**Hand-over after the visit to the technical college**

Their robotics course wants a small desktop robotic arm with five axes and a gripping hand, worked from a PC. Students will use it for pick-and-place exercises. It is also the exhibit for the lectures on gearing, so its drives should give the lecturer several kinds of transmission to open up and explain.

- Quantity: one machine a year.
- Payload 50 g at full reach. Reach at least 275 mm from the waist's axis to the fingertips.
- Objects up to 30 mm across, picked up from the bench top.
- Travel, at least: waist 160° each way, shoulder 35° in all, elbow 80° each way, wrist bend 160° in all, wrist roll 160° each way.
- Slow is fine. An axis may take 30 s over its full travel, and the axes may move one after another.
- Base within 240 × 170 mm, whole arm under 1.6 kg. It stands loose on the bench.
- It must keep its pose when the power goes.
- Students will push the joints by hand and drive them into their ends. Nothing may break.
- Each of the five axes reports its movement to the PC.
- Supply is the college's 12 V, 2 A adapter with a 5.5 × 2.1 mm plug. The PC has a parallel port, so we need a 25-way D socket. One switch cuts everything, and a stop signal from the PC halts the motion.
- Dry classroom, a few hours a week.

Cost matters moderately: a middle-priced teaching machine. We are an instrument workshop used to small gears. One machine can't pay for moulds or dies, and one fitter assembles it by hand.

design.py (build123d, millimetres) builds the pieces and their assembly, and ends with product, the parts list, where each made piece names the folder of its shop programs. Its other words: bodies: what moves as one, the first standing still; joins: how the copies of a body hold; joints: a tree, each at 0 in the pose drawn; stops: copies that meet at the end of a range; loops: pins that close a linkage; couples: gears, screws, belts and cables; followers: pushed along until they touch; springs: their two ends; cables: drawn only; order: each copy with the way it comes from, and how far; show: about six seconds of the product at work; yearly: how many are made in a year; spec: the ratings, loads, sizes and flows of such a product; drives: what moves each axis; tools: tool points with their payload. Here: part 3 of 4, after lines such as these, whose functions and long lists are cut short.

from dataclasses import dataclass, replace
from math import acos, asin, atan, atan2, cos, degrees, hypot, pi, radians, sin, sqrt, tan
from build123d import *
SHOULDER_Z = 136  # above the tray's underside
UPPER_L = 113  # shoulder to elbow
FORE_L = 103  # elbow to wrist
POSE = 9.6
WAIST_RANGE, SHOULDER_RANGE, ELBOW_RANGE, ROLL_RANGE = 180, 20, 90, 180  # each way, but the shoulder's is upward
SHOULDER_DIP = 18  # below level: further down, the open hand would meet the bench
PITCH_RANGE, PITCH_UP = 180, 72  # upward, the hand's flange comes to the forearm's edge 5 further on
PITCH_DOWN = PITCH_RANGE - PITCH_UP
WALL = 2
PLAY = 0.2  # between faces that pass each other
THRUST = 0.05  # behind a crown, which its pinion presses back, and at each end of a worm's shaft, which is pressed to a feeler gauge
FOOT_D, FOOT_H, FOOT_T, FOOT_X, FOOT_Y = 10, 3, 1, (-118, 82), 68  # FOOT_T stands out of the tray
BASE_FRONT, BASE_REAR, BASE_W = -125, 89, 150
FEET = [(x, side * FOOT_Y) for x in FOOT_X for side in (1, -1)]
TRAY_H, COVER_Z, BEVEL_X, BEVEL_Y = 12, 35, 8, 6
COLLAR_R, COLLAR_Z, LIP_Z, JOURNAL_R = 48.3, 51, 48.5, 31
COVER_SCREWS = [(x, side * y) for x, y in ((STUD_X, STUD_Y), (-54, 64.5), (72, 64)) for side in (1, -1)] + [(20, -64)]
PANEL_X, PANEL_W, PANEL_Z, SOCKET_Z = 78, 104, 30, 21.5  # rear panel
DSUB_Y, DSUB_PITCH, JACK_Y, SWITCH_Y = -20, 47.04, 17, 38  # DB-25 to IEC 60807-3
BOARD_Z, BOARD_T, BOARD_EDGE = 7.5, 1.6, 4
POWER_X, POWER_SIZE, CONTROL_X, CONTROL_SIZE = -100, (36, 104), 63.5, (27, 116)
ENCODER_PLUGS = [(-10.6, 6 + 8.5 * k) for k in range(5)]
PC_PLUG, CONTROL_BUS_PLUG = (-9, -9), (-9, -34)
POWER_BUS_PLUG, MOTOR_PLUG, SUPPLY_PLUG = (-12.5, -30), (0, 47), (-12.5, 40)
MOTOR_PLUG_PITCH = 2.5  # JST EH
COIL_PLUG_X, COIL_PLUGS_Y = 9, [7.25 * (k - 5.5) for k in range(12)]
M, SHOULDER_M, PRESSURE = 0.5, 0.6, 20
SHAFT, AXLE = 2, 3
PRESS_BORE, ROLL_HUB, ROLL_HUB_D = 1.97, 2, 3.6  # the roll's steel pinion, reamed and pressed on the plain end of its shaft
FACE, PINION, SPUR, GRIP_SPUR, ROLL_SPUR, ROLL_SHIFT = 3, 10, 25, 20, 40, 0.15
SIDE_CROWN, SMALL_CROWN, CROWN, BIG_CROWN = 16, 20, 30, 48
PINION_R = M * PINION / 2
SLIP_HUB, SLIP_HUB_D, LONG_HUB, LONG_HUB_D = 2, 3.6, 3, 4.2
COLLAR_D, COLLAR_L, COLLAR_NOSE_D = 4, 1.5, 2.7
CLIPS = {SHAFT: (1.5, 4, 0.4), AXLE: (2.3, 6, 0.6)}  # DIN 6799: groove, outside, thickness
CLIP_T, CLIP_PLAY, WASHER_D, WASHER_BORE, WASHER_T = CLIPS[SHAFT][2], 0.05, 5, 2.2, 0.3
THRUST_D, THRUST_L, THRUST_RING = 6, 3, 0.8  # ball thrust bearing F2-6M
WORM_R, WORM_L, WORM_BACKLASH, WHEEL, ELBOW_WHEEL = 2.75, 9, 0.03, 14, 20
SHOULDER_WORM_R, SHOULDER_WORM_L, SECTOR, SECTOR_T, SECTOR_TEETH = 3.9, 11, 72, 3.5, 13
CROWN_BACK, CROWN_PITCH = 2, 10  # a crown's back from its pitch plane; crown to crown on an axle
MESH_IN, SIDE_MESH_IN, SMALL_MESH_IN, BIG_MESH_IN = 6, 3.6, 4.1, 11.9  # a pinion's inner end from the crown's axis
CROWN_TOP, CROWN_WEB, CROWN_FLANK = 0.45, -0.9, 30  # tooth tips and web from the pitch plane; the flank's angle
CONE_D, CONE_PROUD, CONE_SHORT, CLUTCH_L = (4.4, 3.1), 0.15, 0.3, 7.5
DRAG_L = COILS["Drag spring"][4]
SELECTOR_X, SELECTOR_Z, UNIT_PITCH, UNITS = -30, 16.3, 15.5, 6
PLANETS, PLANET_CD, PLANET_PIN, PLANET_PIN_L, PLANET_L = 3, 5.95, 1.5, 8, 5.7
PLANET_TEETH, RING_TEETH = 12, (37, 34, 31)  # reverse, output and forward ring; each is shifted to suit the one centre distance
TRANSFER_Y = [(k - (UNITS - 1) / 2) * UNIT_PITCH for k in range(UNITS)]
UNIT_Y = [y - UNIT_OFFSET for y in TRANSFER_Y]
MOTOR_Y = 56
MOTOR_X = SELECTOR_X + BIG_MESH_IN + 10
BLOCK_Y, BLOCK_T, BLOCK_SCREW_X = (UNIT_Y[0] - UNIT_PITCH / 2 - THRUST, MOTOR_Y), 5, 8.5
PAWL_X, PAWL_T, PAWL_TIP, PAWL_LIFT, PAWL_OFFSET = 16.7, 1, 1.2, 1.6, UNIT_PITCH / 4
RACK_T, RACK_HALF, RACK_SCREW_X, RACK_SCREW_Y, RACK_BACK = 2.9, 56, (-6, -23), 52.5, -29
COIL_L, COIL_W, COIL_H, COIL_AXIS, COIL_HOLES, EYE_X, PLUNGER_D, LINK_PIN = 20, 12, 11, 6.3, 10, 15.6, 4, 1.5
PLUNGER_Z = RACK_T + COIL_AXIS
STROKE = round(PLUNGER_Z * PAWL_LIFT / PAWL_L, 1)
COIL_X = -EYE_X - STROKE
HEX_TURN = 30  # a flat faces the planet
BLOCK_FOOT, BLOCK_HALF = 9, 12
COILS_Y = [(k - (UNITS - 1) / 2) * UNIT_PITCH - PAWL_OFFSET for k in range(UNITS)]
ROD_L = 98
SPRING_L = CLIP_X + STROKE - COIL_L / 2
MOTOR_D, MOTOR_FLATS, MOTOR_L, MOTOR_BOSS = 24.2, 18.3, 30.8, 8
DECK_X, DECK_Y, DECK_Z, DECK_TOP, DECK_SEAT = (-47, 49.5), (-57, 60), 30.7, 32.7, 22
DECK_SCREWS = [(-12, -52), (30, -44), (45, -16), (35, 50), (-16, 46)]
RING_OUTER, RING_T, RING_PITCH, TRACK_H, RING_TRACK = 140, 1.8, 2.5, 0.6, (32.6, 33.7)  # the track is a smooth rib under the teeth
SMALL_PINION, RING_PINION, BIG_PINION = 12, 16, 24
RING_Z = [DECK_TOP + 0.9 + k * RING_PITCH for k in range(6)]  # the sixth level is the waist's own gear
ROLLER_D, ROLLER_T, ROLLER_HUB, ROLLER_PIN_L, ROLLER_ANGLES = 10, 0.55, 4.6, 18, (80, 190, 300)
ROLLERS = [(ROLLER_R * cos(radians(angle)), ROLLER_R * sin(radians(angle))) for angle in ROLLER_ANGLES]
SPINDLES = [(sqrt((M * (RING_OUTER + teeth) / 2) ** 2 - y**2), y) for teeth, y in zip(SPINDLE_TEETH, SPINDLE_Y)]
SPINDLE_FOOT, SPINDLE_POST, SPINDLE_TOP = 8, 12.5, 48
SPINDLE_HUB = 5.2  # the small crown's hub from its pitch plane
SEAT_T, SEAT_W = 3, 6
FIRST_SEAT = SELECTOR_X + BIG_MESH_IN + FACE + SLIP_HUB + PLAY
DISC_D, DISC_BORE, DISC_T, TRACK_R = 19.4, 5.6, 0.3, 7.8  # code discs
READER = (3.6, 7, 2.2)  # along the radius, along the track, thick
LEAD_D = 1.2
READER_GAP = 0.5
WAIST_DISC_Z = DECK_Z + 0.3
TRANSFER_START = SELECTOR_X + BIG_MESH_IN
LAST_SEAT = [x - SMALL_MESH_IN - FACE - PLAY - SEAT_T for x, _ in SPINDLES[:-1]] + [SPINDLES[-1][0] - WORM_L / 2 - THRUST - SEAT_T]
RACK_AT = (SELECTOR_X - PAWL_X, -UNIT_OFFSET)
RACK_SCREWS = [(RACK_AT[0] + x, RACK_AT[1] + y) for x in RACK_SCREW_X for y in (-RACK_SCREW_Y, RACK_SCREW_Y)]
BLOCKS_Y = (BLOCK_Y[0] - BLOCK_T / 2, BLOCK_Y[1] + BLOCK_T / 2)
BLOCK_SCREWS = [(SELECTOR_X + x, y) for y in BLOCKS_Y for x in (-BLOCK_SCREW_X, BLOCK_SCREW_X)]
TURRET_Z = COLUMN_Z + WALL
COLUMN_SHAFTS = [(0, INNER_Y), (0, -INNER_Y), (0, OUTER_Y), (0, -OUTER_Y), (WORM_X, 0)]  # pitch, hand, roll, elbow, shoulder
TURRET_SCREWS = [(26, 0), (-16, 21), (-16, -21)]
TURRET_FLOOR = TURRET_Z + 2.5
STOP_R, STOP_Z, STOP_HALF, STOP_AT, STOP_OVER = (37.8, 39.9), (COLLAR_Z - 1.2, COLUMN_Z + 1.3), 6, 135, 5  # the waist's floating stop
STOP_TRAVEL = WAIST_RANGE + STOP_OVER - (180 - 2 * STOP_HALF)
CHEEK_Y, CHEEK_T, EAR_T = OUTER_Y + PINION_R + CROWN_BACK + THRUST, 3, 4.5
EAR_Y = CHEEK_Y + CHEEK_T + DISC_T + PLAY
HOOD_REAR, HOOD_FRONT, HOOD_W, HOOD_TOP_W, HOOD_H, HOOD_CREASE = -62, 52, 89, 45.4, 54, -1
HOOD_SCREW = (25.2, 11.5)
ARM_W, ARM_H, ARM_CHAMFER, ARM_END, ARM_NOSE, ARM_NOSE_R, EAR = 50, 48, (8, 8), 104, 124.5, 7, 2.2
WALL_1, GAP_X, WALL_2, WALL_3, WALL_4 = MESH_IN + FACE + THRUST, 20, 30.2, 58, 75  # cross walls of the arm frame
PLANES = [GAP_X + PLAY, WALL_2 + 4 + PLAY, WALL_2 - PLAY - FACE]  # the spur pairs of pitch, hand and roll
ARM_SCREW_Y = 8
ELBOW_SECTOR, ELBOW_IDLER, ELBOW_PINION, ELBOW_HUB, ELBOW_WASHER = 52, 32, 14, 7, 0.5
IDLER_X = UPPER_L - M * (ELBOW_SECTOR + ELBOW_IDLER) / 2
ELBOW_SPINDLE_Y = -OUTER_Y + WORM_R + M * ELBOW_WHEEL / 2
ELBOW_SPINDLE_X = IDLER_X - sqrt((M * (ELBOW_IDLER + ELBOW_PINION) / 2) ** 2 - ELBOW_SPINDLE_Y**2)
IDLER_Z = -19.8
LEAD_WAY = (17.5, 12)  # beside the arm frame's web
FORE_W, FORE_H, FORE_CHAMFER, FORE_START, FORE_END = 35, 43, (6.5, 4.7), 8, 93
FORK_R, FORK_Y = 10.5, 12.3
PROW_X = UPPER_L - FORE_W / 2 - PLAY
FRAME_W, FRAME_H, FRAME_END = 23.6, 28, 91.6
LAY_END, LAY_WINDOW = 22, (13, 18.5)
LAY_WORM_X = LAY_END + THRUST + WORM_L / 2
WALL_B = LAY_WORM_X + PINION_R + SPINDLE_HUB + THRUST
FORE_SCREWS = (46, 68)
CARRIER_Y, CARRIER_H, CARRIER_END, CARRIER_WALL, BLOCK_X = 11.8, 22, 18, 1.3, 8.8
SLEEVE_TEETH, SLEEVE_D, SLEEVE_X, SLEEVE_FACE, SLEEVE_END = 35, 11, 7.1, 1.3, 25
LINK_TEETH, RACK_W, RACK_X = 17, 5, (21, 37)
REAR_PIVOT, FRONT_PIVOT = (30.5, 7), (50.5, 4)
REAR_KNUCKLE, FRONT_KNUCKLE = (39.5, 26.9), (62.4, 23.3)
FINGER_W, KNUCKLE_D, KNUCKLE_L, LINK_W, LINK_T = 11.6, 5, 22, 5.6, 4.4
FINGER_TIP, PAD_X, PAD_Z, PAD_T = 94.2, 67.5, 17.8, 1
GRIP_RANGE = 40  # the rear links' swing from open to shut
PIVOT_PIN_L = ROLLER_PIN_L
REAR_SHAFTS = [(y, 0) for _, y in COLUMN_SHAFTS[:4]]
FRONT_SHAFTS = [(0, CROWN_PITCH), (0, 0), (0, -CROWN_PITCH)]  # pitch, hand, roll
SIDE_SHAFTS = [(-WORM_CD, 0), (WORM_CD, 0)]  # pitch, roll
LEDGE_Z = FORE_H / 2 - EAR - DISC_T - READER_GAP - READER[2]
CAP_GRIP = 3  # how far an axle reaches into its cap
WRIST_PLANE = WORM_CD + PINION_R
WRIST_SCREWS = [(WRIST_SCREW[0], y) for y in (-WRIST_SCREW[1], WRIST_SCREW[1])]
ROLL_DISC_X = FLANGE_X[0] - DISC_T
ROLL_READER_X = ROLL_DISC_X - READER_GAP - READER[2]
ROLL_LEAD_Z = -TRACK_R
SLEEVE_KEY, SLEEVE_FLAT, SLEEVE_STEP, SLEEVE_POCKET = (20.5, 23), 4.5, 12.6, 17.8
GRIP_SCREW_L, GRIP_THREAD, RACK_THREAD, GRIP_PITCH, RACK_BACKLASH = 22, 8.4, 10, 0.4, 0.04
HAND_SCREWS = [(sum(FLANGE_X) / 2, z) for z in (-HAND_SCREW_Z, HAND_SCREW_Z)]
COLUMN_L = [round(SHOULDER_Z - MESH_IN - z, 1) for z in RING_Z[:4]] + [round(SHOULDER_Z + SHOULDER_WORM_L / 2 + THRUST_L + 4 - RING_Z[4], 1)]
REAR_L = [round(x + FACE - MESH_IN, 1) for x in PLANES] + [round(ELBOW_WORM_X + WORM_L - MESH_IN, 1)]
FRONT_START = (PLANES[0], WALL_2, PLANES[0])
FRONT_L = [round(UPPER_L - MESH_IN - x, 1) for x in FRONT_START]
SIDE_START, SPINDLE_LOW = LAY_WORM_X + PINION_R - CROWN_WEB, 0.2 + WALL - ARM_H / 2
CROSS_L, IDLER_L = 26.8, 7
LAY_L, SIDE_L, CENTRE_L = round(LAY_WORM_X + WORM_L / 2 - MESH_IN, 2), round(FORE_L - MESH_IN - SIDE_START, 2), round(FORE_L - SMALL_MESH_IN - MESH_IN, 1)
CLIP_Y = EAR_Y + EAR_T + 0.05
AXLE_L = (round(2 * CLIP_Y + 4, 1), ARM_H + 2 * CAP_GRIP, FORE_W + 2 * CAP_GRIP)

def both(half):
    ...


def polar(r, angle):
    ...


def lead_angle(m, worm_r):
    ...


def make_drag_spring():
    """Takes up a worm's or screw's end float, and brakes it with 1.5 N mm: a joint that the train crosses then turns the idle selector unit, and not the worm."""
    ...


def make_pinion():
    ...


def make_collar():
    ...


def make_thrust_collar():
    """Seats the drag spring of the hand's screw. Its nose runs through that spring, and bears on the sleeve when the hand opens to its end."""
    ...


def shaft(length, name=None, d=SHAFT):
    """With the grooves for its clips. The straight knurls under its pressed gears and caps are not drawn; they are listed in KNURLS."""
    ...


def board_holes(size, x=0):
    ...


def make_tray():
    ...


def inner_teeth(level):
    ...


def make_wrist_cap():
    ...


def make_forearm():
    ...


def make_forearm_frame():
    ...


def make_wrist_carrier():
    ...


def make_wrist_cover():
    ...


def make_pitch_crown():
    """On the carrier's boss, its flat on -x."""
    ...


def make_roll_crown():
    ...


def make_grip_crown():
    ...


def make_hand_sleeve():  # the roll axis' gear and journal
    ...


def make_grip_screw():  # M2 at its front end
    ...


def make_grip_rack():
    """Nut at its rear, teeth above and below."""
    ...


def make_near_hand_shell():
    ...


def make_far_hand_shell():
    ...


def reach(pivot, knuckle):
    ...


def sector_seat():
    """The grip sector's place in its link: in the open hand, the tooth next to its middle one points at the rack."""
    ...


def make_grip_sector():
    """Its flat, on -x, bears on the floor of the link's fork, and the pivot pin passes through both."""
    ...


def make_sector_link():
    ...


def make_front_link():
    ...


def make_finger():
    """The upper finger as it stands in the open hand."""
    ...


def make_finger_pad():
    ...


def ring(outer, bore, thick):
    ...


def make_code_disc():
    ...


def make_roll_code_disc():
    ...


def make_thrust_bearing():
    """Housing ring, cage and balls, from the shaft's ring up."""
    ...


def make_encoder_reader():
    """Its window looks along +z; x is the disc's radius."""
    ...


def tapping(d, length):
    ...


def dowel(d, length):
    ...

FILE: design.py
def make_spindle():
    return shaft(SPINDLE_TOP - SPINDLE_FOOT)


def make_waist_spindle():
    return shaft(SPINDLE_TOP - SPINDLE_FOOT, "Waist spindle")


def make_pitch_column_shaft():
    return shaft(COLUMN_L[0], "Pitch column shaft")


def make_roll_column_shaft():
    return shaft(COLUMN_L[2], "Roll column shaft")


def make_grip_column_shaft():
    return shaft(COLUMN_L[1], "Grip column shaft")


def make_elbow_column_shaft():
    return shaft(COLUMN_L[3], "Elbow column shaft")


def make_shoulder_column_shaft():
    return shaft(COLUMN_L[4])


def make_pitch_rear_shaft():
    return shaft(REAR_L[0])


def make_roll_rear_shaft():
    return shaft(REAR_L[2])


def make_grip_rear_shaft():
    return shaft(REAR_L[1])


def make_elbow_shaft():
    return shaft(REAR_L[3], "Elbow shaft")


def make_pitch_front_shaft():
    return shaft(FRONT_L[0], "Pitch front shaft")


def make_roll_front_shaft():
    return shaft(FRONT_L[2], "Roll front shaft")


def make_grip_front_shaft():
    return shaft(FRONT_L[1], "Grip front shaft")


def make_idler_shaft():
    return shaft(IDLER_L)


def make_cross_spindle():
    return shaft(CROSS_L, "Cross spindle")


def make_elbow_spindle():
    return shaft(CROSS_L, "Elbow spindle")


def make_lay_shaft():
    return shaft(LAY_L, "Lay shaft")


def make_pitch_side_shaft():
    return shaft(SIDE_L, "Pitch side shaft")


def make_roll_side_shaft():
    return shaft(SIDE_L + ROLL_HUB, "Roll side shaft")


def make_centre_shaft():
    return shaft(CENTRE_L, "Centre shaft")


def make_pawl_rod():
    return shaft(ROD_L)


def make_shoulder_axle():
    return shaft(AXLE_L[0], "Shoulder axle", AXLE)


def make_elbow_axle():
    return shaft(AXLE_L[1], d=AXLE)


def make_wrist_axle():
    return shaft(AXLE_L[2], d=AXLE)


# The links' frames, and the lists that the product is made from
X, Y, Z, ORIGIN = Vector(1, 0, 0), Vector(0, 1, 0), Vector(0, 0, 1), (0, 0, 0)
BASE = Pos(0, 0, FOOT_T)
TURRET = BASE * Rot(0, 0, 180)
ARM = TURRET * Pos(0, 0, SHOULDER_Z) * Rot(0, -POSE, 0)
FORE = ARM * Pos(UPPER_L, 0, 0)
HAND = FORE * Pos(FORE_L, 0, 0) * Rot(0, POSE, 0)
PLACES, BODIES, JOINTS = {}, {"base": []}, {}
JOINS, COUPLES, LOOPS, SPRINGS, STOPS, FOLLOWERS = [], [], [], [], [], []
TEETH = {"Pinion": PINION, "Slip pinion": PINION, "Roll pinion": PINION, "Spindle pinion": RING_PINION, "Small spindle pinion": SMALL_PINION, "Column pinion": RING_PINION, "Small pinion": SMALL_PINION,
         "Shoulder pinion": BIG_PINION, "Spur gear": SPUR, "Roll gear": ROLL_SPUR, "Grip gear": GRIP_SPUR, "Elbow pinion": ELBOW_PINION, "Elbow idler": ELBOW_IDLER, "Elbow sector": ELBOW_SECTOR,
         "Worm": 1, "Shoulder worm": 1, "Clutch wheel": WHEEL, "Elbow wheel": ELBOW_WHEEL, "Shoulder sector": SECTOR, "Waist gear": RING_OUTER, "Planet": PLANET_TEETH,
         "Spindle crown": SMALL_CROWN, "Side crown": SIDE_CROWN, "Idler crown": CROWN, "Inner crown": CROWN, "Pitch crown": CROWN, "Roll crown": CROWN, "Grip crown": SMALL_CROWN, "Motor crown": BIG_CROWN}
LEADS = {"Worm": pi * M, "Shoulder worm": pi * SHOULDER_M}
HUBS = {**dict.fromkeys(("Pinion", "Spur gear", "Roll gear", "Elbow pinion", "Elbow idler"), (0, FACE)), **dict.fromkeys(("Column pinion", "Small pinion", "Shoulder pinion"), (0, RING_T)),
        **dict.fromkeys(("Spindle crown", "Side crown"), (-SPINDLE_HUB, CROWN_WEB)), "Clutch cone": both(FACE / 2), **dict.fromkeys(("Elbow cap", "Wrist cap"), (0, CAP_GRIP)),
        "Worm": both(WORM_L / 2), "Shoulder worm": both(SHOULDER_WORM_L / 2), "Collar": (0, COLLAR_L)}  # along z
KNURLS, GROOVES = {}, {}  # for each shaft, from and to; the knurls are straight, pitch 0.3


@dataclass
class Copy:
    name: str
    place: Location
    body: str
    teeth: int = 0  # negative: inner teeth
    lead: float = 0  # of a worm
    line: Location = None  # of a shaft: z along it
    shaft: str = None  # of a slip pinion: the body of its shaft


def at(frame, point, axis=Z, x=None):
    return frame * Location(Plane(point, x_dir=x, z_dir=axis))


def spot(frame, point=ORIGIN):
    return [round(v, 4) for v in (frame * Pos(*point)).position]


def way(frame, vector=Z):
    return [round(v, 6) for v in (frame * Pos(*vector)).position - frame.position]


def contact(gear, mate):
    """Where the mate meets a gear, in pitches from a tooth, and the way that the gear's teeth run there."""
    x, y, z = (gear.place.inverse() * mate.place).position
    angle = atan2(y, x) + pi * (mate.teeth < 0)
    if gear.lead:
        return angle / (2 * pi) - z / gear.lead, Vector(way(gear.place, -Z))
    return angle * abs(gear.teeth) / (2 * pi), Vector(way(gear.place, (-sin(angle), cos(angle), 0)))


def sense(a, b):
    return 1 if Vector(a).dot(Vector(b)) > 0 else -1


def copy(piece, place, body="base", mate=None, **join):
    """Places a copy. A gear is turned until its teeth stand in its mate's gaps."""
    new = Copy(f"{piece}-{len(PLACES.setdefault(piece, [])) + 1}", place, body, TEETH.get(piece, 0), LEADS.get(piece, 0))
    if mate:
        (own, own_way), (other, other_way) = contact(new, mate), contact(mate, new)
        new.place = place * Rot(0, 0, (own - sense(own_way, other_way) * (other + 0.5)) % 1 * 360 / new.teeth)
    PLACES[piece].append(new.place)
    BODIES.setdefault(body, []).append(new.name)
    JOINS.extend([new.name, other.name, how] for how, other in join.items())
    return new


def screws(piece, frame, points, axis, body="base"):
    return [copy(piece, at(frame, point, axis), body) for point in points]


def joint(body, on, place, name=None, type="hinge", **words):
    JOINTS[body] = {"name": name or body, "type": type, "on": on, "moves": body, "at": spot(place), "axis": way(place), **words}
    return body


def follow(gear, mate, body=None, driver=None):
    """The gear's joint follows its mate's."""
    own, other = JOINTS[body or gear.shaft or gear.body], JOINTS[driver or mate.shaft or mate.body]
    sign = sense(contact(gear, mate)[1], contact(mate, gear)[1]) * sense(way(gear.place), own["axis"]) * sense(way(mate.place), other["axis"])
    COUPLES.append({"follows": own["name"], "drive": other["name"], "ratio": sign * abs(mate.teeth / gear.teeth), "between": [gear.name, mate.name]})


def run(name, on, piece, line, start, seat=None):
    """A shaft that turns in the body `on`."""
    return replace(copy(piece, line * Pos(0, 0, start), joint(name, on, line * Pos(0, 0, start if seat is None else seat))), line=line)


def pressed(piece, place, on, mate=None):
    """Presses a gear or cap on a shaft, and gives the shaft its knurl there; a slip pinion gets none."""
    if piece in HUBS:
        KNURLS.setdefault(on.name.rsplit("-", 1)[0], set()).add(tuple(sorted(round(spot(on.place.inverse() * place, (0, 0, z))[2], 1) for z in HUBS[piece])))
    return copy(piece, place, on.body, mate, press=on)


def fit(piece, on, where, mate=None, turned=False):
    return pressed(piece, on.line * Pos(0, 0, where) * Rot(180 * turned, 0, 0), on, mate)


def slip(piece, on, where, mate, crossed, turned=False):
    """A slip pinion, whose mate is carried round by the joint `crossed`."""
    place = on.line * Pos(0, 0, where) * Rot(180 * turned, 0, 0)
    gear = replace(copy(piece, place, joint(f"{on.body} clutch", on.body, place), mate), shaft=on.body)
    follow(gear, mate, gear.body, crossed)
    return gear


def idler(name, on, piece, place, mate):
    """A crown that turns freely on an axle, and follows its mate."""
    gear = copy(piece, place, joint(name, on, place), mate)
    follow(gear, mate)
    return gear


def mesh(piece, on, where, mate, turned=False):
    """Presses a gear on a shaft, which then follows the gear's mate."""
    gear = fit(piece, on, where, mate, turned)
    follow(gear, mate)
    return gear


def put(what, frame=BASE, *moves, **words):
    """A step of the assembly. The moves lead from the place outward."""
    step = {"put": [getattr(one, "name", one) for one in (what if isinstance(what, list) else [what])], **words}
    if len(moves) > 1:
        step["path"] = [way(frame, move) for move in moves]
    elif moves:
        step.update({"from": way(frame, moves[0].normalized()), "travel": round(moves[0].length, 1)})
    return [step]


def each(copies, frame, *moves):
    return [step for one in copies for step in put(one, frame, *moves)]


def group(name, steps, frame, *moves, **words):
    return [{"group": name, "steps": steps}] + put(f"@{name}", frame, *moves, **words)


def clip_on(on, where, frame, come, d=SHAFT):
    """Gives a shaft its groove from `where` on, and the step that snaps an E-clip into it from the way `come`."""
    place = Location(Plane(spot(on.line, (0, 0, where)), x_dir=way(frame, -come), z_dir=way(on.line)))
    near = spot(on.place.inverse() * place)[2] - CLIP_PLAY / 2
    GROOVES.setdefault(on.name.rsplit("-", 1)[0], set()).add((round(near, 3), round(near + CLIPS[d][2] + CLIP_PLAY, 3)))
    return put(copy("Shaft clip" if d == SHAFT else "Axle clip", place, on.body, snap=on), frame, 10 * come)


def clutch(wheel, spring, on, where, end, mate=None):
    """A wheel on a cone whose large end looks toward `end` of the shaft. Gives the wheel, the cone, its washers and spring, and the place of the clip behind them."""
    seat = on.line * Pos(0, 0, where) * Rot(90 - 90 * end, 0, 0)
    behind = lambda z: seat * Pos(0, 0, -FACE / 2 - z) * Rot(180, 0, 0)
    cone = pressed("Clutch cone", seat, on)
    stack = [copy(piece, behind(z), on.body) for piece, z in (("Washer", 0), (spring, WASHER_T), ("Washer", WASHER_T + CLUTCH_L))]
    SPRINGS.append({"copy": stack[1].name, "from": [on.body, spot(stack[1].place)], "to": [on.body, spot(stack[1].place, (0, 0, CLUTCH_L))]})
    # The wheel is neither keyed nor joined: the cone's friction carries it up to the torque of cone_nmm, and it slips above that.
    return copy(wheel, seat, on.body, mate), cone, stack, where - end * (FACE / 2 + 2 * WASHER_T + CLUTCH_L + CLIP_T / 2) - CLIP_T / 2


def thrust_bearing(place, on, housing):
    return [copy("Thrust bearing ring", place, on.body), copy("Thrust bearing", place, housing)]


def dressed(on, gears, frame, *moves, first=(), last=(), **words):
    """A shaft that gets its gears on the bench, each (gear, end) from that end, and is then put in."""
    steps = put(on) + list(first)
    for gear, end in gears:
        steps += put(gear, on.line, end * 110 * Z)
    return group(on.body + " set", steps + list(last), frame, *moves, **words)


# The six driven joints
TRAINS = ("pitch", "grip", "roll", "elbow", "shoulder", "waist")  # in the order of the selector's units
joint("turret", "base", BASE * Pos(0, 0, LIP_Z), "waist", range=[-WAIST_RANGE, WAIST_RANGE])
joint("upper arm", "turret", at(ARM, ORIGIN, -Y), "shoulder", range=[-SHOULDER_DIP - POSE, SHOULDER_RANGE - POSE])
joint("forearm", "upper arm", FORE, "elbow", range=[-ELBOW_RANGE, ELBOW_RANGE])
joint("wrist", "forearm", at(HAND, ORIGIN, -Y), "wrist pitch", range=[POSE - PITCH_DOWN, POSE + PITCH_UP])
joint("hand", "wrist", at(HAND, (BLOCK_X, 0, 0), X), "wrist roll", range=[-ROLL_RANGE, ROLL_RANGE])
joint("upper link", "hand", at(HAND, (REAR_PIVOT[0], 0, REAR_PIVOT[1]), Y), "grip", range=[0, GRIP_RANGE])


# Each link is laid out from the hand inward: a function places its pieces, and gives the steps that build it and the gears that the next link drives.
def lay_out_hand():
    sleeve = copy("Hand sleeve", HAND, "hand")
    far, near = copy("Far hand shell", HAND, "hand"), copy("Near hand shell", HAND, "hand")
    disc = copy("Roll code disc", at(HAND, (ROLL_DISC_X, 0, 0), X), "hand", glue=far)
    screw_ = run("grip screw", "wrist", "Grip screw", at(HAND, ORIGIN, X), SMALL_MESH_IN, SLEEVE_STEP)  # it runs in the sleeve, and its friction in the rack takes it round with the hand
    pinion, bearing = fit("Pinion", screw_, SMALL_MESH_IN), thrust_bearing(screw_.line * Pos(0, 0, SMALL_MESH_IN + FACE), screw_, "hand")
    spring, collar = copy("Drag spring", screw_.line * Pos(0, 0, SLEEVE_STEP), screw_.body), copy("Thrust collar", screw_.line * Pos(0, 0, SLEEVE_STEP + DRAG_L), screw_.body, press=screw_)
    rack = copy("Grip rack", HAND, joint("grip rack", "hand", at(HAND, (RACK_X[0], 0, 0), -X), type="slide"))
    per_degree = radians(M * LINK_TEETH / 2)
    pins, sectors, links, fingers = [], [], [], []
    for side, frame in (("upper", HAND), ("lower", HAND * Rot(180, 0, 0))):
        across = lambda point, y=0: at(frame, (point[0], y, point[1]), Y)
        along = lambda pivot, knuckle: at(frame, (pivot[0], 0, pivot[1]), -Y, X) * Rot(0, 0, degrees(reach(pivot, knuckle)[1]))
        if side == "lower":
            joint("lower link", "hand", across(REAR_PIVOT))
        rear = copy("Sector link", along(REAR_PIVOT, REAR_KNUCKLE), f"{side} link")
        sector = copy("Grip sector", rear.place * sector_seat(), rear.body, glue=rear)  # epoxy, cured with a waxed pin through both bores
        front = copy("Front link", along(FRONT_PIVOT, FRONT_KNUCKLE), joint(f"{side} front link", "hand", across(FRONT_PIVOT)))
        sectors.append(sector)
        links += group(f"{side} link set", put(rear) + put(sector, sector.place, 10 * X), HAND, 30 * Y) + put(front, HAND, 30 * Y)
        pins += [copy("Pivot pin", across(pivot, -PIVOT_PIN_L / 2), "hand") for pivot in (REAR_PIVOT, FRONT_PIVOT)]
        finger = copy("Finger", frame, joint(f"{side} finger", f"{side} link", across(REAR_KNUCKLE)))
        LOOPS.append({"between": [finger.body, f"{side} front link"], "at": spot(across(FRONT_KNUCKLE)), "axis": way(frame, Y)})
        pad = copy("Finger pad", frame * Pos(PAD_X, 0, PAD_Z), finger.body, glue=finger)
        knuckles = [copy("Knuckle pin", across(knuckle, -KNUCKLE_L / 2), finger.body, press=finger) for knuckle in (REAR_KNUCKLE, FRONT_KNUCKLE)]
        fingers += group(f"{side} finger set", put(finger) + put(pad, frame, -10 * Z), frame, 30 * Z) + put(knuckles, HAND, 40 * Y)
    COUPLES.append({"follows": "grip rack", "drive": "grip", "ratio": per_degree, "between": [rack.name, sectors[0].name]})
    COUPLES.append({"follows": "lower link", "drive": "grip rack", "ratio": 1 / per_degree, "between": [sectors[1].name, rack.name]})
    COUPLES.append({"follows": "grip screw", "drive": "grip rack", "ratio": 360 / GRIP_PITCH, "between": [screw_.name, rack.name]})
    closing = screws("Screw 2.2 x 9.5", HAND, [(x, -3, z) for x, z in HAND_SCREWS], -Y, "hand")
    steps = put(sleeve) + put(bearing, HAND, -10 * X) + dressed(screw_, [(pinion, -1)], HAND, -30 * X) + each([spring, collar, rack], HAND, 20 * X) + put(disc, HAND, 30 * X)
    steps += put(far, HAND, -30 * Y) + put(pins, HAND, 30 * Y) + links + put(near, HAND, 30 * Y) + put(closing, HAND, -30 * Y) + fingers
    return steps, replace(sleeve, place=at(HAND, (SLEEVE_X, 0, 0), X, Y) * Rot(0, 0, 180 / SLEEVE_TEETH), teeth=SLEEVE_TEETH), pinion


def lay_out_wrist():
    hand_steps, sleeve, screw_pinion = lay_out_hand()
    carrier, cover = copy("Wrist carrier", HAND, "wrist"), copy("Wrist cover", HAND, "wrist")
    disc = copy("Code disc", at(HAND, (0, CARRIER_Y, 0), Y), "wrist", glue=carrier)
    pitch = copy("Pitch crown", at(HAND, (0, -WRIST_PLANE, 0), Y, -X), "wrist", glue=carrier)
    reader = copy("Roll encoder reader", at(HAND, (ROLL_READER_X, 0, -TRACK_R), X, Z), "wrist", glue=carrier)
    roll = idler("roll crown", "wrist", "Roll crown", at(HAND, (0, WRIST_PLANE, 0), -Y), sleeve)
    grip = idler("grip crown", "wrist", "Grip crown", at(HAND, (0, -PINION_R, 0), Y), screw_pinion)
    closing = screws("Screw 2.2 x 9.5", HAND, [(x, y, -3.5) for x, y in WRIST_SCREWS], -Z, "wrist")
    axle = copy("Wrist axle", at(HAND, (0, -AXLE_L[2] / 2, 0), Y), "forearm")
    caps = [pressed("Wrist cap", at(HAND, (0, side * FORE_W / 2, 0), side * Y), axle) for side in (1, -1)]
    steps = put(carrier) + put(pitch, HAND, 9 * Y, 30 * Z) + put(disc, HAND, 10 * Y) + put(reader, HAND, 20 * Z) + group("hand set", hand_steps, HAND, 50 * Z) + each([roll, grip], HAND, -25 * X)
    steps = group("wrist set", steps, FORE, 40 * X) + put(axle, HAND, 50 * Y) + put(cover, HAND, 30 * Z) + put(closing, HAND, -30 * Z) + put(caps[0], HAND, 10 * Y) + put(caps[1], HAND, -10 * Y)
    return steps, pitch, roll, grip


def lay_out_forearm():
    wrist_steps, pitch_crown, roll_crown, grip_crown = lay_out_wrist()
    shell, frame = copy("Forearm", FORE, "forearm"), copy("Forearm frame", FORE, "forearm")
    sector = copy("Elbow sector", FORE * Pos(0, 0, IDLER_Z), "forearm", glue=shell)
    disc = copy("Code disc", FORE * Pos(0, 0, FORE_H / 2 - EAR - DISC_T), "forearm", glue=shell)
    reader = copy("Encoder reader", at(FORE, (FORE_L - TRACK_R, FORK_Y + 0.3 + READER[2], 0), -Y, X), "forearm", glue=shell)
    clip_x, front_x = WALL_B + SEAT_T + THRUST, FORE_L - MESH_IN - FACE
    centre = run("grip centre shaft", "forearm", "Centre shaft", at(FORE, ORIGIN, X), MESH_IN, WALL_1)
    front = slip("Slip pinion", centre, FORE_L - SMALL_MESH_IN, grip_crown, "wrist", True)
    follow(front, grip_crown)
    inputs = [fit("Pinion", centre, MESH_IN)]
    steps = put(frame) + dressed(centre, [(front, 1)], FORE, 100 * X) + put(inputs[0], FORE, -10 * X) + clip_on(centre, clip_x, FORE, Y)
    for name, (y, _), side in zip(("pitch", "roll"), SIDE_SHAFTS, (1, -1)):
        out = -side * Y
        shaft_ = run(f"{name} side shaft", "forearm", f"{name.capitalize()} side shaft", at(FORE, (0, y, 0), X), SIDE_START, WALL_B)
        cross = run(f"{name} cross spindle", "forearm", "Cross spindle", at(FORE, (LAY_WORM_X, y, 0), side * Z), 1 - FRAME_H / 2)
        if name == "pitch":
            front = mesh("Pinion", shaft_, front_x, pitch_crown)
        else:
            front = slip("Roll pinion", shaft_, front_x, roll_crown, "wrist")  # the worm locks this train: pitching rolls the hand, and the next step rolls it back
            follow(front, roll_crown)
        wheel, cone, stack, stack_end = clutch("Clutch wheel", "Middle clutch spring", cross, CROWN_PITCH, 1)
        wheel_steps, last = group(f"{name} clutch", put(cone) + put(wheel, FORE, -10 * side * Z), FORE, 20 * out) + each(stack, FORE, 20 * out), clip_on(cross, stack_end, FORE, out)
        crown_ = fit("Side crown", shaft_, LAY_WORM_X + PINION_R, turned=True)
        pinion = mesh("Pinion", cross, -SIDE_MESH_IN - FACE, crown_)
        lay = run(f"{name} lay shaft", "forearm", "Lay shaft", at(FORE, (0, 0, side * CROWN_PITCH), X), MESH_IN, WALL_1)
        worm_, lay_pinion = mesh("Worm", lay, LAY_WORM_X, wheel), fit("Pinion", lay, MESH_IN)
        drag = [copy(piece, lay.line * Pos(0, 0, LAY_WINDOW[0] + x), lay.body) for piece, x in (("Washer", 0), ("Drag spring", WASHER_T))]
        inputs.insert(1 - side, lay_pinion)
        steps += put(worm_, FORE, 20 * side * Z) + each(drag, FORE, 20 * out) + dressed(lay, [(lay_pinion, -1)], FORE, -30 * X) + clip_on(lay, LAY_WINDOW[0] + WASHER_T + DRAG_L, FORE, out)
        steps += put(crown_, FORE, 20 * out) + dressed(shaft_, [(front, 1)], FORE, 70 * X) + clip_on(shaft_, clip_x, FORE, out)
        steps += put(pinion, FORE, -1.5 * side * Z, -2 * X, 20 * out) + wheel_steps + put(cross, FORE, 30 * side * Z) + last
    holding = screws("Screw 2.2 x 9.5", FORE, [(x, 0, -FRAME_H / 2 - WALL) for x in FORE_SCREWS], -Z, "forearm")
    steps = put(shell) + put(sector, FORE, -10 * Z) + put(disc, FORE, -3.95 * Z, -30 * X) + put(reader, FORE, -5 * Y, 30 * X) + group("forearm gears", steps, FORE, 115 * X) + put(holding, FORE, -30 * Z) + wrist_steps
    return steps, sector, inputs


def lay_out_arm():
    fore_steps, elbow_sector, fore_inputs = lay_out_forearm()
    frame, housing, shell = (copy(piece, ARM, "upper arm") for piece in ("Arm frame", "Shoulder housing", "Upper arm"))
    disc = copy("Code disc", at(ARM, (0, CHEEK_Y + CHEEK_T, 0), Y), "upper arm", glue=frame)
    reader = copy("Encoder reader", ARM * Pos(UPPER_L - TRACK_R, 0, LEDGE_Z), "upper arm", glue=frame)
    steps, inputs = put(frame) + put(disc, ARM, 10 * Y) + put(reader, ARM, 15 * Z), []
    for k, name in enumerate(TRAINS[:3]):
        crown_ = idler(f"{name} elbow crown", "forearm", "Idler crown", FORE * Pos(0, 0, FRONT_SHAFTS[k][1] - PINION_R), fore_inputs[k])
        fore_steps += put(crown_, FORE, -30 * X)
        front = run(f"{name} front shaft", "upper arm", f"{name.capitalize()} front shaft", at(ARM, (0, *FRONT_SHAFTS[k]), X), FRONT_START[k], WALL_2)
        pinion = slip("Slip pinion", front, UPPER_L - MESH_IN, crown_, "forearm", True)
        follow(pinion, crown_)
        rear = run(f"{name} rear shaft", "upper arm", f"{name.capitalize()} rear shaft", at(ARM, (0, *REAR_SHAFTS[k]), X), MESH_IN, WALL_1)
        inputs.append(fit("Pinion", rear, MESH_IN))
        if name == "pitch":
            driven = fit("Spur gear", front, PLANES[k])
            gears, last = put(mesh("Spur gear", rear, PLANES[k], driven), ARM, 9.5 * Z, 40 * Y) + put(driven, ARM, Vector(0, -0.8, 1.1), -40 * Y), []
        elif name == "grip":
            driven, cone, stack, stack_end = clutch("Grip gear", "Light clutch spring", front, PLANES[k] + FACE / 2, -1)
            gears = put(mesh("Pinion", rear, PLANES[k], driven), ARM, -30 * Z) + group("grip clutch", put(cone) + put(driven, ARM, 10 * X), ARM, 5 * X, -30 * Z) + each(stack, ARM, 5 * Y, -30 * Z)
            last = clip_on(front, stack_end, ARM, (Y - Z).normalized()) + clip_on(front, WALL_3 - THRUST - CLIP_T, ARM, (Y - Z).normalized())
        else:
            driven = fit("Roll gear", front, PLANES[k])
            gears, last = put(driven, ARM, Vector(0, 5, -40)) + put(mesh("Roll gear", rear, PLANES[k], driven), ARM, Vector(0, 35, 20)), []
        behind = clip_on(front, UPPER_L - MESH_IN - FACE - SLIP_HUB - THRUST - CLIP_T, ARM, Y)
        steps += gears + dressed(rear, [(inputs[k], -1)], ARM, -90 * X) + dressed(front, [(pinion, 1)], ARM, 100 * X, first=behind) + last
    idle = run("elbow idler", "upper arm", "Idler shaft", ARM * Pos(IDLER_X, 0, 0), SPINDLE_LOW)
    idle_gear = mesh("Elbow idler", idle, IDLER_Z, elbow_sector)
    cross = run("elbow cross spindle", "upper arm", "Elbow spindle", ARM * Pos(ELBOW_SPINDLE_X, ELBOW_SPINDLE_Y, 0), SPINDLE_LOW)
    gear = mesh("Elbow pinion", cross, IDLER_Z, idle_gear)
    wheel, cone, stack, stack_end = clutch("Elbow wheel", "Heavy clutch spring", cross, 0, 1)
    rear = run("elbow rear shaft", "upper arm", "Elbow shaft", at(ARM, (0, *REAR_SHAFTS[3]), X), MESH_IN, WALL_1)
    worm_ = mesh("Worm", rear, ELBOW_SPINDLE_X, wheel)
    drag = [copy(piece, rear.line * Pos(0, 0, WALL_4 - x), rear.body) for piece, x in (("Washer", WASHER_T), ("Drag spring", WASHER_T + DRAG_L))]
    inputs.append(fit("Pinion", rear, MESH_IN))
    steps += put(idle_gear, ARM, 20 * X) + put(gear, ARM, Vector(-0.9, -1.4, 0), -30 * Y) + group("elbow clutch", put(cone) + put(wheel, ARM, -10 * Z), ARM, Vector(8, -30, 0)) + each(stack, ARM, -30 * Y)
    steps += put([idle, cross], ARM, -30 * Z) + clip_on(cross, stack_end, ARM, -Y) + put(worm_, ARM, -20 * Y) + each(drag, ARM, -20 * Y)
    steps += dressed(rear, [(inputs[3], -1)], ARM, -150 * X) + clip_on(rear, WALL_4 - WASHER_T - DRAG_L - CLIP_T, ARM, -Y)
    axle = copy("Elbow axle", FORE * Pos(0, 0, -AXLE_L[1] / 2), "upper arm")
    washer = copy("Elbow washer", FORE * Pos(0, 0, EAR - ARM_H / 2), "upper arm")
    caps = [pressed("Elbow cap", at(FORE, (0, 0, side * ARM_H / 2), side * Z), axle) for side in (1, -1)]
    behind = screws("Countersunk screw", ARM, [(HOOD_REAR, y, HOOD_SCREW[1]) for y in both(HOOD_SCREW[0])], -X, "upper arm")
    below = screws("Countersunk screw", ARM, [(WALL_3 + 1.5, y, -ARM_H / 2) for y in both(ARM_SCREW_Y)], -Z, "upper arm")
    outside = put(housing, ARM, 70 * Z) + put(behind, ARM, -20 * X) + put(shell, ARM, 80 * X) + put(below, ARM, -20 * Z) + put(washer, ARM, 20 * X)
    outside += group("forearm set", fore_steps, ARM, 40 * X) + put(axle, ARM, 60 * Z) + put(caps[0], ARM, 10 * Z) + put(caps[1], ARM, -10 * Z)
    return steps, outside, inputs


def lay_out_turret():
    frame_steps, arm_steps, arm_inputs = lay_out_arm()
    frame, column, foot, waist_gear = (copy(piece, TURRET, "turret") for piece in ("Turret frame", "Column", "Turret foot", "Waist gear"))
    reader = copy("Encoder reader", at(TURRET, (0, EAR_Y - PLAY + READER_GAP + READER[2], SHOULDER_Z - TRACK_R), -Y, Z), "turret", glue=frame)
    sector = copy("Shoulder sector", at(ARM, ORIGIN, Y, -X), "upper arm")
    steps, crowns, pinions, rings = put(frame) + put(reader, TURRET, 15 * Y), [], [], []
    for k, (name, (x, y)) in enumerate(zip(TRAINS, COLUMN_SHAFTS)):
        shaft_ = run(f"{name} column shaft", "turret", f"{name.capitalize()} column shaft", TURRET * Pos(x, y, 0), RING_Z[k], TURRET_Z)
        if name == "shoulder":
            bearing = thrust_bearing(shaft_.line * Pos(0, 0, SHOULDER_Z + SHOULDER_WORM_L / 2), shaft_, "turret")
            steps += put(bearing, TURRET, 20 * X) + put(mesh("Shoulder worm", shaft_, SHOULDER_Z, sector), TURRET, 9 * X, 30 * Z) + put(shaft_, TURRET, -120 * Z)
        else:
            side = sense((0, y, 0), Y)
            crowns.append(idler(f"{name} shoulder crown", "upper arm", ("Inner crown", "Idler crown")[k // 2], at(ARM, (0, y + side * PINION_R, 0), -side * Y), arm_inputs[k]))
            pinion = slip("Slip pinion", shaft_, SHOULDER_Z - MESH_IN, crowns[k], "upper arm", True)
            follow(pinion, crowns[k])
            steps += dressed(shaft_, [(pinion, 1)], TURRET, 120 * Z) + clip_on(shaft_, TURRET_FLOOR + THRUST, TURRET, X)
        place = TURRET * Pos(0, 0, RING_Z[k])
        ring_ = replace(copy(("Wrist", "Middle", "Shoulder")[k // 2] + " ring gear", place, joint(f"{name} ring", "turret", place)), teeth=-inner_teeth(k))  # it runs on three rollers in the base
        pinions.append(fit(("Small", "Column", "Shoulder")[k // 2] + " pinion", shaft_, RING_Z[k], ring_))
        follow(ring_, pinions[k])
        rings.append(replace(ring_, teeth=RING_OUTER))
    cover = copy("Base cover", BASE)
    stop = copy("Waist stop", BASE * Rot(0, 0, STOP_AT), joint("waist stop", "base", BASE * Pos(0, 0, STOP_Z[0]), range=[-STOP_TRAVEL, STOP_TRAVEL]))
    FOLLOWERS.append({"joint": stop.body, "between": [stop.name, column.name], "pushed": True})
    STOPS.extend({"joint": stop.body, "at": end, "between": [stop.name, cover.name]} for end in both(STOP_TRAVEL))
    holding = screws("Screw 2.9 x 13", TURRET, [(x, y, RING_Z[5]) for x, y in TURRET_SCREWS], -Z, "turret")
    disc = copy("Waist code disc", TURRET * Pos(0, 0, WAIST_DISC_Z), "turret", glue=foot)
    steps += put(column, BASE, -80 * Z) + group("cover set", put(cover) + put(stop, BASE, 10 * Z), BASE, -40 * Z) + each([foot, waist_gear], BASE, -50 * Z) + put(holding, BASE, -50 * Z)
    steps += put(pinions, BASE, -40 * Z) + put(disc, BASE, -25 * Z)  # the shafts' upper ends are still bare, and are backed for the press
    line = at(ARM, ORIGIN, Y)
    axle = replace(copy("Shoulder axle", line * Pos(0, 0, -AXLE_L[0] / 2), "turret"), line=line)
    steps += put(sector, TURRET, 3 * X, 50 * Z) + each(crowns, TURRET, 30 * Z) + group("arm gears", frame_steps, ARM, 100 * X) + put(axle, ARM, 70 * Y)
    steps += clip_on(axle, CLIP_Y, ARM, Z, AXLE) + clip_on(axle, -CLIP_Y - CLIPS[AXLE][2], ARM, Z, AXLE)
    return steps + arm_steps, rings + [waist_gear]

def lay_out_selector():
    axis = at(BASE, (SELECTOR_X, 0, SELECTOR_Z), Y, Z)
    shaft_ = run("selector", "base", "Selector shaft", axis * Rot(0, 0, HEX_TURN), BLOCK_Y[0] + THRUST, BLOCKS_Y[0])
    steps, outputs = put(shaft_), []
    for name, y in zip(TRAINS, UNIT_Y):
        unit = axis * Pos(0, 0, y)
        carrier = copy("Planet carrier", unit, "selector")
        rings = [replace(copy(f"{kind} ring", unit, joint(f"{name} {kind.lower()} ring", "selector", unit)), teeth=-teeth) for kind, teeth in zip(("Reverse", "Output", "Forward"), RING_TEETH)]
        inside = put(carrier)
        for k in range(PLANETS):
            seat = unit * Rot(0, 0, 360 * k / PLANETS) * Pos(PLANET_CD, 0, 0)
            planet = copy("Planet", seat * Pos(0, 0, -PLANET_L / 2), joint(f"{name} planet {k + 1}", "selector", seat), rings[1])
            follow(planet, rings[1])
            inside += put(planet, seat, 10 * X) + put(copy("Planet pin", seat * Pos(0, 0, -PLANET_PIN_L / 2), "selector"), unit, 20 * Z)
        follow(rings[0], planet)
        follow(rings[2], planet)
        outputs.append(replace(rings[1], place=unit * Pos(0, 0, CROWN_BACK), teeth=BIG_CROWN))
        inside += each([rings[1], rings[0]], unit, -20 * Z) + put(rings[2], unit, 20 * Z)
        steps += group(f"{name} unit", inside, axis, (75 - y) * Z)
    crown = copy("Motor crown", axis * Pos(0, 0, MOTOR_Y - PINION_R), "selector")
    bearings = [copy("Selector bearing", BASE * Pos(SELECTOR_X, y, SELECTOR_Z)) for y in BLOCKS_Y]
    steps += put(crown, BASE, 25 * Y) + put(bearings[0], BASE, -10 * Y) + put(bearings[1], BASE, 10 * Y)
    holding = screws("Screw 2.2 x 9.5", BASE, [(x, y, BLOCK_FOOT + 2.5) for x, y in BLOCK_SCREWS], Z)
    return group("selector set", steps, BASE, -4 * X, 40 * Z) + put(holding, BASE, 30 * Z), outputs, crown


def lay_out_solenoids():
    """The upper rack's solenoids pull the lower pawls into the reverse rings, the lower rack's the upper pawls into the forward rings."""
    upper = BASE * Pos(*RACK_AT, SELECTOR_Z)
    rod = copy("Pawl rod", at(upper, (0, -ROD_L / 2, 0), Y))
    steps, racks = put(rod), []
    for kind, frame, trains in (("forward", upper * Rot(180, 0, 0), TRAINS[::-1]), ("reverse", upper, TRAINS)):
        rack = copy("Solenoid rack", frame)
        inside, pawls = put(rack), []
        for name, y in zip(trains, COILS_Y):
            line, eye = at(frame, (COIL_X, y, PLUNGER_Z), X), at(frame, (0, y, PLUNGER_Z), Y)
            coil = copy("Solenoid frame", frame * Pos(COIL_X, y, RACK_T))
            plunger = copy("Solenoid plunger", frame * Pos(COIL_X + STROKE, y, PLUNGER_Z), joint(f"{name} {kind} plunger", "base", line, type="slide", range=[-STROKE, 0]))
            spring = copy("Solenoid spring", line * Pos(0, 0, COIL_L / 2))
            pin = copy("Link pin", eye * Pos(0, 0, -PLUNGER_D / 2), plunger.body, press=plunger)
            place = at(frame, (0, y - PAWL_T / 2, 0), Y, X)
            pawls.append(copy("Heavy pawl", place, joint(f"{name} {kind} pawl", "base", place)))
            STOPS.append({"joint": plunger.body, "at": 0, "between": [pawls[-1].name, rack.name]})
            LOOPS.append({"between": [pawls[-1].body, plunger.body], "type": "slot", "at": spot(eye), "axis": way(eye), "along": way(frame)})
            SPRINGS.append({"copy": spring.name, "from": ["base", spot(spring.place)], "to": [plunger.body, spot(spring.place, (0, 0, SPRING_L))]})
            inside += group(f"{name} {kind} solenoid", put([coil, plunger, spring]) + put(pin, frame, 10 * Y), frame, -12 * X, 15 * Z)
        holding = screws("Screw M2 x 3", frame, [(COIL_X + x, y, RACK_T - 1.5) for y in COILS_Y for x in both(COIL_HOLES / 2)], -Z)
        racks.append((kind, frame, inside + put(holding, frame, -10 * Z), pawls))
    steps += each(sorted(racks[0][3] + racks[1][3], key=lambda pawl: pawl.place.position.Y), BASE, 100 * Y)
    for kind, frame, inside, _ in racks:
        steps += group(f"{kind} rack", inside, frame, 30 * Z)
    holding = screws("Screw 2.2 x 13", BASE, [(x, y, SELECTOR_Z + RACK_T) for x, y in RACK_SCREWS], Z)
    return group("solenoid set", steps, BASE, -4.3 * X, 3 * Z, -4 * X, 40 * Z) + put(holding, BASE, 30 * Z)


def lay_out_electrics():
    steps = []
    for piece, x, size in (("Power board", POWER_X, POWER_SIZE), ("Control board", CONTROL_X, CONTROL_SIZE)):
        holding = screws("Screw 2.2 x 6.5", BASE, [(*hole, BOARD_Z + BOARD_T) for hole in board_holes(size, x)], Z)
        steps += put(copy(piece, BASE * Pos(x, 0, BOARD_Z)), BASE, 1.5 * Z, -1.3 * X, 30 * Z) + put(holding, BASE, 30 * Z)
    return steps


def lay_out_panel(tray):
    panel = lambda y, x=PANEL_X + WALL, side=1: at(BASE, (x, y, SOCKET_Z), side * X, Y)
    posts_y = [DSUB_Y + y for y in both(DSUB_PITCH / 2)]
    outside = [copy("Parallel socket", panel(DSUB_Y)), copy("Supply socket", panel(JACK_Y)), copy("Power switch", panel(SWITCH_Y), snap=tray)]
    nuts = [copy("Nut M3", panel(y, PANEL_X, -1) * Rot(0, 0, 30)) for y in posts_y] + [copy("Nut M8 x 1", panel(JACK_Y, PANEL_X, -1))]
    return put(outside, BASE, 30 * X) + put([copy("Screw post", panel(y, PANEL_X + WALL + 1)) for y in posts_y], BASE, 20 * X) + put(nuts, BASE, -16 * X)


def lay_out_base():
    tray = copy("Tray", BASE)
    turret_steps, rings = lay_out_turret()
    selector_steps, outputs, motor_crown = lay_out_selector()
    feet = [copy("Foot", Pos(x, y, FOOT_H), glue=tray) for x, y in FEET]
    reader = copy("Encoder reader", BASE * Pos(-TRACK_R, 0, WAIST_DISC_Z - READER_GAP - READER[2]), glue=tray)
    steps, pinions, collars = put(tray) + put(feet, BASE, -10 * Z) + put(reader, BASE, 10 * Z), [], []
    for k, name in enumerate(TRAINS):
        spindle = run(f"{name} spindle", "base", "Waist spindle" if name == "waist" else "Spindle", BASE * Pos(*SPINDLES[k], 0), SPINDLE_FOOT)
        kind = ("Short transfer", "Transfer", "Long transfer", "Long transfer", "Shoulder transfer", "Waist transfer")[k]
        transfer = run(f"{name} transfer shaft", "base", f"{kind} shaft", at(BASE, (0, TRANSFER_Y[k], SELECTOR_Z), X), TRANSFER_START, FIRST_SEAT)
        if name == "waist":
            pinions.append(mesh("Small pinion", spindle, RING_Z[k], rings[k]))
            wheel, cone, stack, stack_end = clutch("Clutch wheel", "Heavy clutch spring", spindle, SELECTOR_Z, -1)
            rear, on_bench = mesh("Worm", transfer, SPINDLES[k][0], wheel), [(cone, -1), *((one, 1) for one in (wheel, *stack))]
            words = {"last": clip_on(spindle, stack_end, BASE, X), "lead": round(pi * M * WHEEL / tan(lead_angle(M, WORM_R))), "at": spot(wheel.place)}
        else:
            pinions.append(slip("Small spindle pinion" if name == "shoulder" else "Spindle pinion", spindle, RING_Z[k] + RING_T, rings[k], "turret", True))
            follow(pinions[k], rings[k])
            collars.append(copy("Collar", spindle.line * Pos(0, 0, RING_Z[k] + RING_T + THRUST), spindle.body, press=spindle))
            low = fit("Spindle crown", spindle, SELECTOR_Z + PINION_R, turned=True)
            rear, on_bench, words = mesh("Pinion", transfer, SPINDLES[k][0] - SMALL_MESH_IN - FACE, low), [(low, -1)], {}
        pinion = slip("Slip pinion", transfer, TRANSFER_START, outputs[k], "selector")
        follow(outputs[k], pinion)
        behind = clip_on(transfer, LAST_SEAT[k] - THRUST - CLIP_T, BASE, Z)
        steps += dressed(transfer, [(rear, 1), (pinion, -1)], BASE, 30 * Z, first=behind) + dressed(spindle, on_bench, BASE, 30 * Z, **words)
    face = at(BASE, (MOTOR_X, MOTOR_Y, SELECTOR_Z), -X, Z)
    motor, rotor = copy("Motor", face), run("motor", "base", "Motor shaft", face, 0)
    pinion = copy("Pinion", face * Pos(0, 0, MOTOR_X - TRANSFER_START - FACE), rotor.body, motor_crown, press=rotor)
    follow(pinion, motor_crown)
    steps += group("motor set", put([motor, rotor]) + put(pinion, face, 10 * Z), BASE, 30 * Z) + selector_steps + lay_out_solenoids() + lay_out_electrics() + lay_out_panel(tray)
    deck = copy("Gear cover", BASE)
    pins = [copy("Pivot pin", BASE * Pos(x, y, DECK_Z), press=deck) for x, y in ROLLERS]
    steps += group("gear cover set", put(deck) + put(pins, BASE, 25 * Z), BASE, 45 * Z) + put(screws("Screw 2.9 x 9.5", BASE, [(x, y, DECK_SEAT + WALL) for x, y in DECK_SCREWS], Z), BASE, 30 * Z)
    for name, z, ring_ in zip(TRAINS, RING_Z, rings[:-1]):
        seats = [BASE * Pos(x, y, z - ROLLER_T) for x, y in ROLLERS]
        steps += put([copy("Ring roller", seat, joint(f"{name} roller {k}", "base", seat)) for k, seat in enumerate(seats, 1)], BASE, 25 * Z) + put(ring_, BASE, 25 * Z)
    steps += put(pinions, BASE, 25 * Z) + put(collars, BASE, 25 * Z) + group("arm and cover", turret_steps, BASE, 50 * Z)
    return steps + put(screws("Screw 2.9 x 9.5", BASE, [(x, y, TRAY_H - 2.5) for x, y in COVER_SCREWS], -Z), BASE, -25 * Z)


ORDER = lay_out_base()


# Cables
def cable(d, finish, *runs):
    """runs: (body, frame, corners). Each corner is rounded to a little over three diameters."""
    corners = [(body, Vector(spot(frame, corner))) for body, frame, points in runs for corner in points]
    legs = [(b - a).normalized() for (_, a), (_, b) in zip(corners, corners[1:])]
    through = [(*corners[0], legs[0])]
    for (body, corner), before, after in zip(corners[1:], legs, legs[1:]):
        back = 3.2 * d * tan(radians(before.get_angle(after)) / 2)
        through += [(body, corner - back * before, before), (body, corner + back * after, after)]
    through.append((*corners[-1], legs[-1]))
    return {"d": d, "finish": finish, "through": [[body, [round(v, 2) for v in point], [round(v, 4) for v in leg]] for body, point, leg in through]}


def plug(board_x, place, z=BOARD_Z + BOARD_T):
    return board_x + place[0], place[1], z


def encoder_leads():
    """From the five readers, along the side of the arm frame and down the waist's tube, to the control board."""
    gap, slot = LEAD_D + 0.1, LEAD_D / 2 - CARRIER_Y
    turn = lambda k: -FORK_Y - LEAD_D * (0.5 + (k < 5))
    loop = [(FORE_L + x, turn(k), z) for k in range(1, 9) for x, z in [polar(6.8, pi + k * pi / 4)]]  # a turn and a quarter round the wrist's axle
    bow = lambda y: [(54, y, 16.6), (38, y - 12.6, 16.6), (22, y, 16.6), (14, y, 16.6), (3, y + 2.3, 16.6)]  # slack for the elbow
    elbow = lambda y: ("upper arm", ARM, [(UPPER_L - 7, y + 3.1, 16.6), (PROW_X + 2, y, 16.4)])
    roll = [("wrist", HAND, [(ROLL_READER_X + 1.1, -READER[1] / 2, ROLL_LEAD_Z), (ROLL_READER_X + 1.1, -7.2, ROLL_LEAD_Z), (12.4, slot, ROLL_LEAD_Z), (6, slot, ROLL_LEAD_Z), (1, turn(8), -7.2), (-4.8, turn(8), -4.8)]),
            ("forearm", FORE, loop[::-1] + [(FORE_L - 8, -14, 0), (FRAME_END - 7, -13.6, 0), (FRAME_END - 7, -13.6, 11), (FRAME_END - 12, -12, 15.6), (FRAME_END - 20, -6, 16.6)] + bow(4.5)), elbow(4.8)]
    pitch = [("forearm", FORE, [(FORE_L - TRACK_R - READER[0] / 2, 13.6, 0), (FRAME_END - 7, 13.6, 0), (FRAME_END - 7, 13.6, 11), (FRAME_END - 12, 12, 15.6), (FRAME_END - 20, 4.5 + gap, 16.6)] + bow(4.5 + gap)), elbow(4.8 + gap)]
    starts = {"roll": roll, "pitch": pitch, "elbow": [("upper arm", ARM, [(UPPER_L - TRACK_R - READER[0] / 2, 2.6, LEDGE_Z + 1.1)])],
              "shoulder": [("turret", TURRET, [(0, EAR_Y + 2.5, SHOULDER_Z - TRACK_R), (0, 35, SHOULDER_Z - TRACK_R), (11, 33, 112), (14, 14, 95)])]}
    leads = []
    for k, (name, lane, (a, b)) in enumerate((("shoulder", 0, (-1, 1)), ("elbow", -gap, (-1, -1)), ("roll", 0, (1, -1)), ("pitch", gap, (1, 1))), 1):
        runs, level, a, b = starts[name], 22.5 + gap * k, a * gap / 2, b * gap / 2
        if name != "shoulder":
            _, y, z = runs[-1][2][-1]
            way_y, way_z = LEAD_WAY[0] + lane, LEAD_WAY[1]
            beside = [(WALL_4 + 11.5 + lane, y, z), (WALL_4 + 11.5 + lane, way_y, way_z), (WALL_2 + 9 - lane, way_y, way_z), (WALL_2 + 9 - lane, way_y, -8), (WALL_2 + 7 - lane, 9 + lane, -18), (WALL_2 + 2 - lane, 8 + lane, -25)]
            runs = runs + [("upper arm", ARM, beside), ("turret", TURRET, [(28 + a, 8 + lane, 92), (26 + a, 6 + lane, 80)])]
        x, y, z = plug(CONTROL_X, ENCODER_PLUGS[("waist", "shoulder", "elbow", "pitch", "roll").index(name)])
        loop_x = 60 - gap * k  # a loop in the hump lets the cover and arm be laid beside the tray with the leads plugged in
        slack = [(loop_x, -b, level), (loop_x, -b, 39), (loop_x, -44, 39), (loop_x, -44, 47), (loop_x, y, 47), (loop_x, y, 38), (x, y, 28)]
        leads.append(cable(LEAD_D, "grey plastic", *runs, ("turret", TURRET, [(a, b, 68)]), ("base", BASE, [(-a, -b, level), *slack, (x, y, z)])))
    x, y, z = plug(CONTROL_X, ENCODER_PLUGS[0])
    return leads + [cable(LEAD_D, "grey plastic", ("base", BASE, [(READER[0] / 2 - TRACK_R, -2.6, 29.2), (-3, -2.6, 28.6), (4, -2.6, 22.5), (x, -2.6, 22.5), (x, y, 22.5), (x, y, z)]))]


def base_cables():
    wire = lambda d, finish, corners: cable(d, finish, ("base", BASE, corners))
    down = lambda board_x, place, z: [plug(board_x, place, z), plug(board_x, place)]
    side, cables = BASE_W / 2 - 6, []  # a way runs along each side wall
    for k, place in enumerate(COIL_PLUGS_Y):
        y, tier = UNIT_Y[k // 2] + (2 * (k % 2) - 1) * PAWL_OFFSET, 1 - 2 * (k % 2)
        x, z = RACK_AT[0] + COIL_X - COIL_L / 2, SELECTOR_Z + tier * (PLUNGER_Z - 2)
        for pin, finish in ((-1, "red plastic"), (1, "black plastic")):
            cables.append(wire(1, finish, [(x, y + pin, z), (x - 5.5, y + pin, z)] + [(x - 5.5, y + pin, 21)] * (tier < 0) + down(POWER_X, (COIL_PLUG_X, place + pin), max(z, 21))))
    terminal_x = MOTOR_X + MOTOR_L + 3.5
    for z, finish, level, pin in ((SELECTOR_Z + 8, "red plastic", 18.6, -1), (SELECTOR_Z - 8, "black plastic", 17.3, 1)):
        place = (MOTOR_PLUG[0], MOTOR_PLUG[1] + pin * MOTOR_PLUG_PITCH / 2)
        cables.append(wire(1.2, finish, [(terminal_x, MOTOR_Y, z), (terminal_x + 4.5, MOTOR_Y, z), (terminal_x + 4.5, side, level), (POWER_X + 8, side, level), (POWER_X + 8, 54, level)] + down(POWER_X, place, level)))
    jack, switch = PANEL_X + WALL - 13, PANEL_X + WALL - 17.1
    cables.append(wire(1.3, "red plastic", [(jack, JACK_Y + 1.5, SOCKET_Z), (switch - 5.5, JACK_Y + 1.5, SOCKET_Z), (switch - 5.5, SWITCH_Y - 2.5, SOCKET_Z), (switch, SWITCH_Y - 2.5, SOCKET_Z)]))
    for start, finish, level, pin in (((switch, SWITCH_Y + 2.5, SOCKET_Z), "red plastic", 15.9, 1.25), ((jack, JACK_Y - 1.5, SOCKET_Z - 2), "black plastic", 14.5, -1.25)):
        x = switch - 5.5 + (pin < 0) * 1.6
        place = (SUPPLY_PLUG[0], SUPPLY_PLUG[1] + pin)
        cables.append(wire(1.3, finish, [start, (x, start[1], start[2]), (x, 52, level + 2), (x, side, level), (POWER_X - 12.5, side, level), (POWER_X - 12.5, 52, level + 4)] + down(POWER_X, place, level + 4)))
    cables.append(wire(1, "grey plastic", down(CONTROL_X, CONTROL_BUS_PLUG, 21)[::-1] + [(CONTROL_X - 9, -side, 19), (POWER_X - 12.5, -side, 19), (POWER_X - 12.5, -52, 21)] + down(POWER_X, POWER_BUS_PLUG, 21)))  # flat, 16 ways
    return cables + [wire(1, "grey plastic", [(PANEL_X + WALL - 8, DSUB_Y, SOCKET_Z), (CONTROL_X + 3, DSUB_Y, SOCKET_Z), (CONTROL_X - 3, PC_PLUG[1], SOCKET_Z)] + down(CONTROL_X, PC_PLUG, SOCKET_Z))]  # flat, 14 ways


if __name__ == "__main__":
    copies = lambda name, piece: [place * piece for place in PLACES[name]]
    assembly = Compound(children=[
        *copies("Tray", make_tray()),  # Tray
        *copies("Hand sleeve", make_hand_sleeve()),  # Hand sleeve
        *copies("Far hand shell", make_far_hand_shell()),  # Far hand shell
        *copies("Near hand shell", make_near_hand_shell()),  # Near hand shell
        *copies("Roll code disc", make_roll_code_disc()),  # Roll code disc
        *copies("Grip screw", make_grip_screw()),  # Grip screw
        *copies("Pinion", make_pinion()),  # Pinion
        *copies("Collar", make_collar()),  # Collar
        *copies("Thrust collar", make_thrust_collar()),  # Thrust collar
        *copies("Thrust bearing ring", ring(THRUST_D, SHAFT, THRUST_RING)),  # Thrust bearing ring
        *copies("Thrust bearing", make_thrust_bearing()),  # Thrust bearing
        *copies("Drag spring", make_drag_spring()),  # Drag spring
        *copies("Grip rack", make_grip_rack()),  # Grip rack
        *copies("Sector link", make_sector_link()),  # Sector link
        *copies("Grip sector", make_grip_sector()),  # Grip sector
        *copies("Front link", make_front_link()),  # Front link
        *copies("Pivot pin", dowel(SHAFT, PIVOT_PIN_L)),  # Pivot pin
        *copies("Finger", make_finger()),  # Finger
        *copies("Finger pad", make_finger_pad()),  # Finger pad
        *copies("Knuckle pin", dowel(SHAFT, KNUCKLE_L)),  # Knuckle pin
        *copies("Screw 2.2 x 9.5", tapping(2.2, 9.5)),  # Screw 2.2 x 9.5
        *copies("Wrist carrier", make_wrist_carrier()),  # Wrist carrier
        *copies("Wrist cover", make_wrist_cover()),  # Wrist cover
        *copies("Code disc", make_code_disc()),  # Code disc
        *copies("Encoder reader", make_encoder_reader()),  # Encoder reader
        *copies("Roll encoder reader", make_encoder_reader()),  # Roll encoder reader
        *copies("Pitch crown", make_pitch_crown()),  # Pitch crown
        *copies("Roll crown", make_roll_crown()),  # Roll crown
        *copies("Grip crown", make_grip_crown()),  # Grip crown
        *copies("Wrist axle", make_wrist_axle()),  # Wrist axle
        *copies("Wrist cap", make_wrist_cap()),  # Wrist cap
        *copies("Forearm", make_forearm()),  # Forearm
        *copies("Forearm frame", make_forearm_frame()),  # Forearm frame
        *copies("Pitch side shaft", make_pitch_side_shaft()),  # Pitch side shaft
        *copies("Cross spindle", make_cross_spindle()),  # Cross spindle
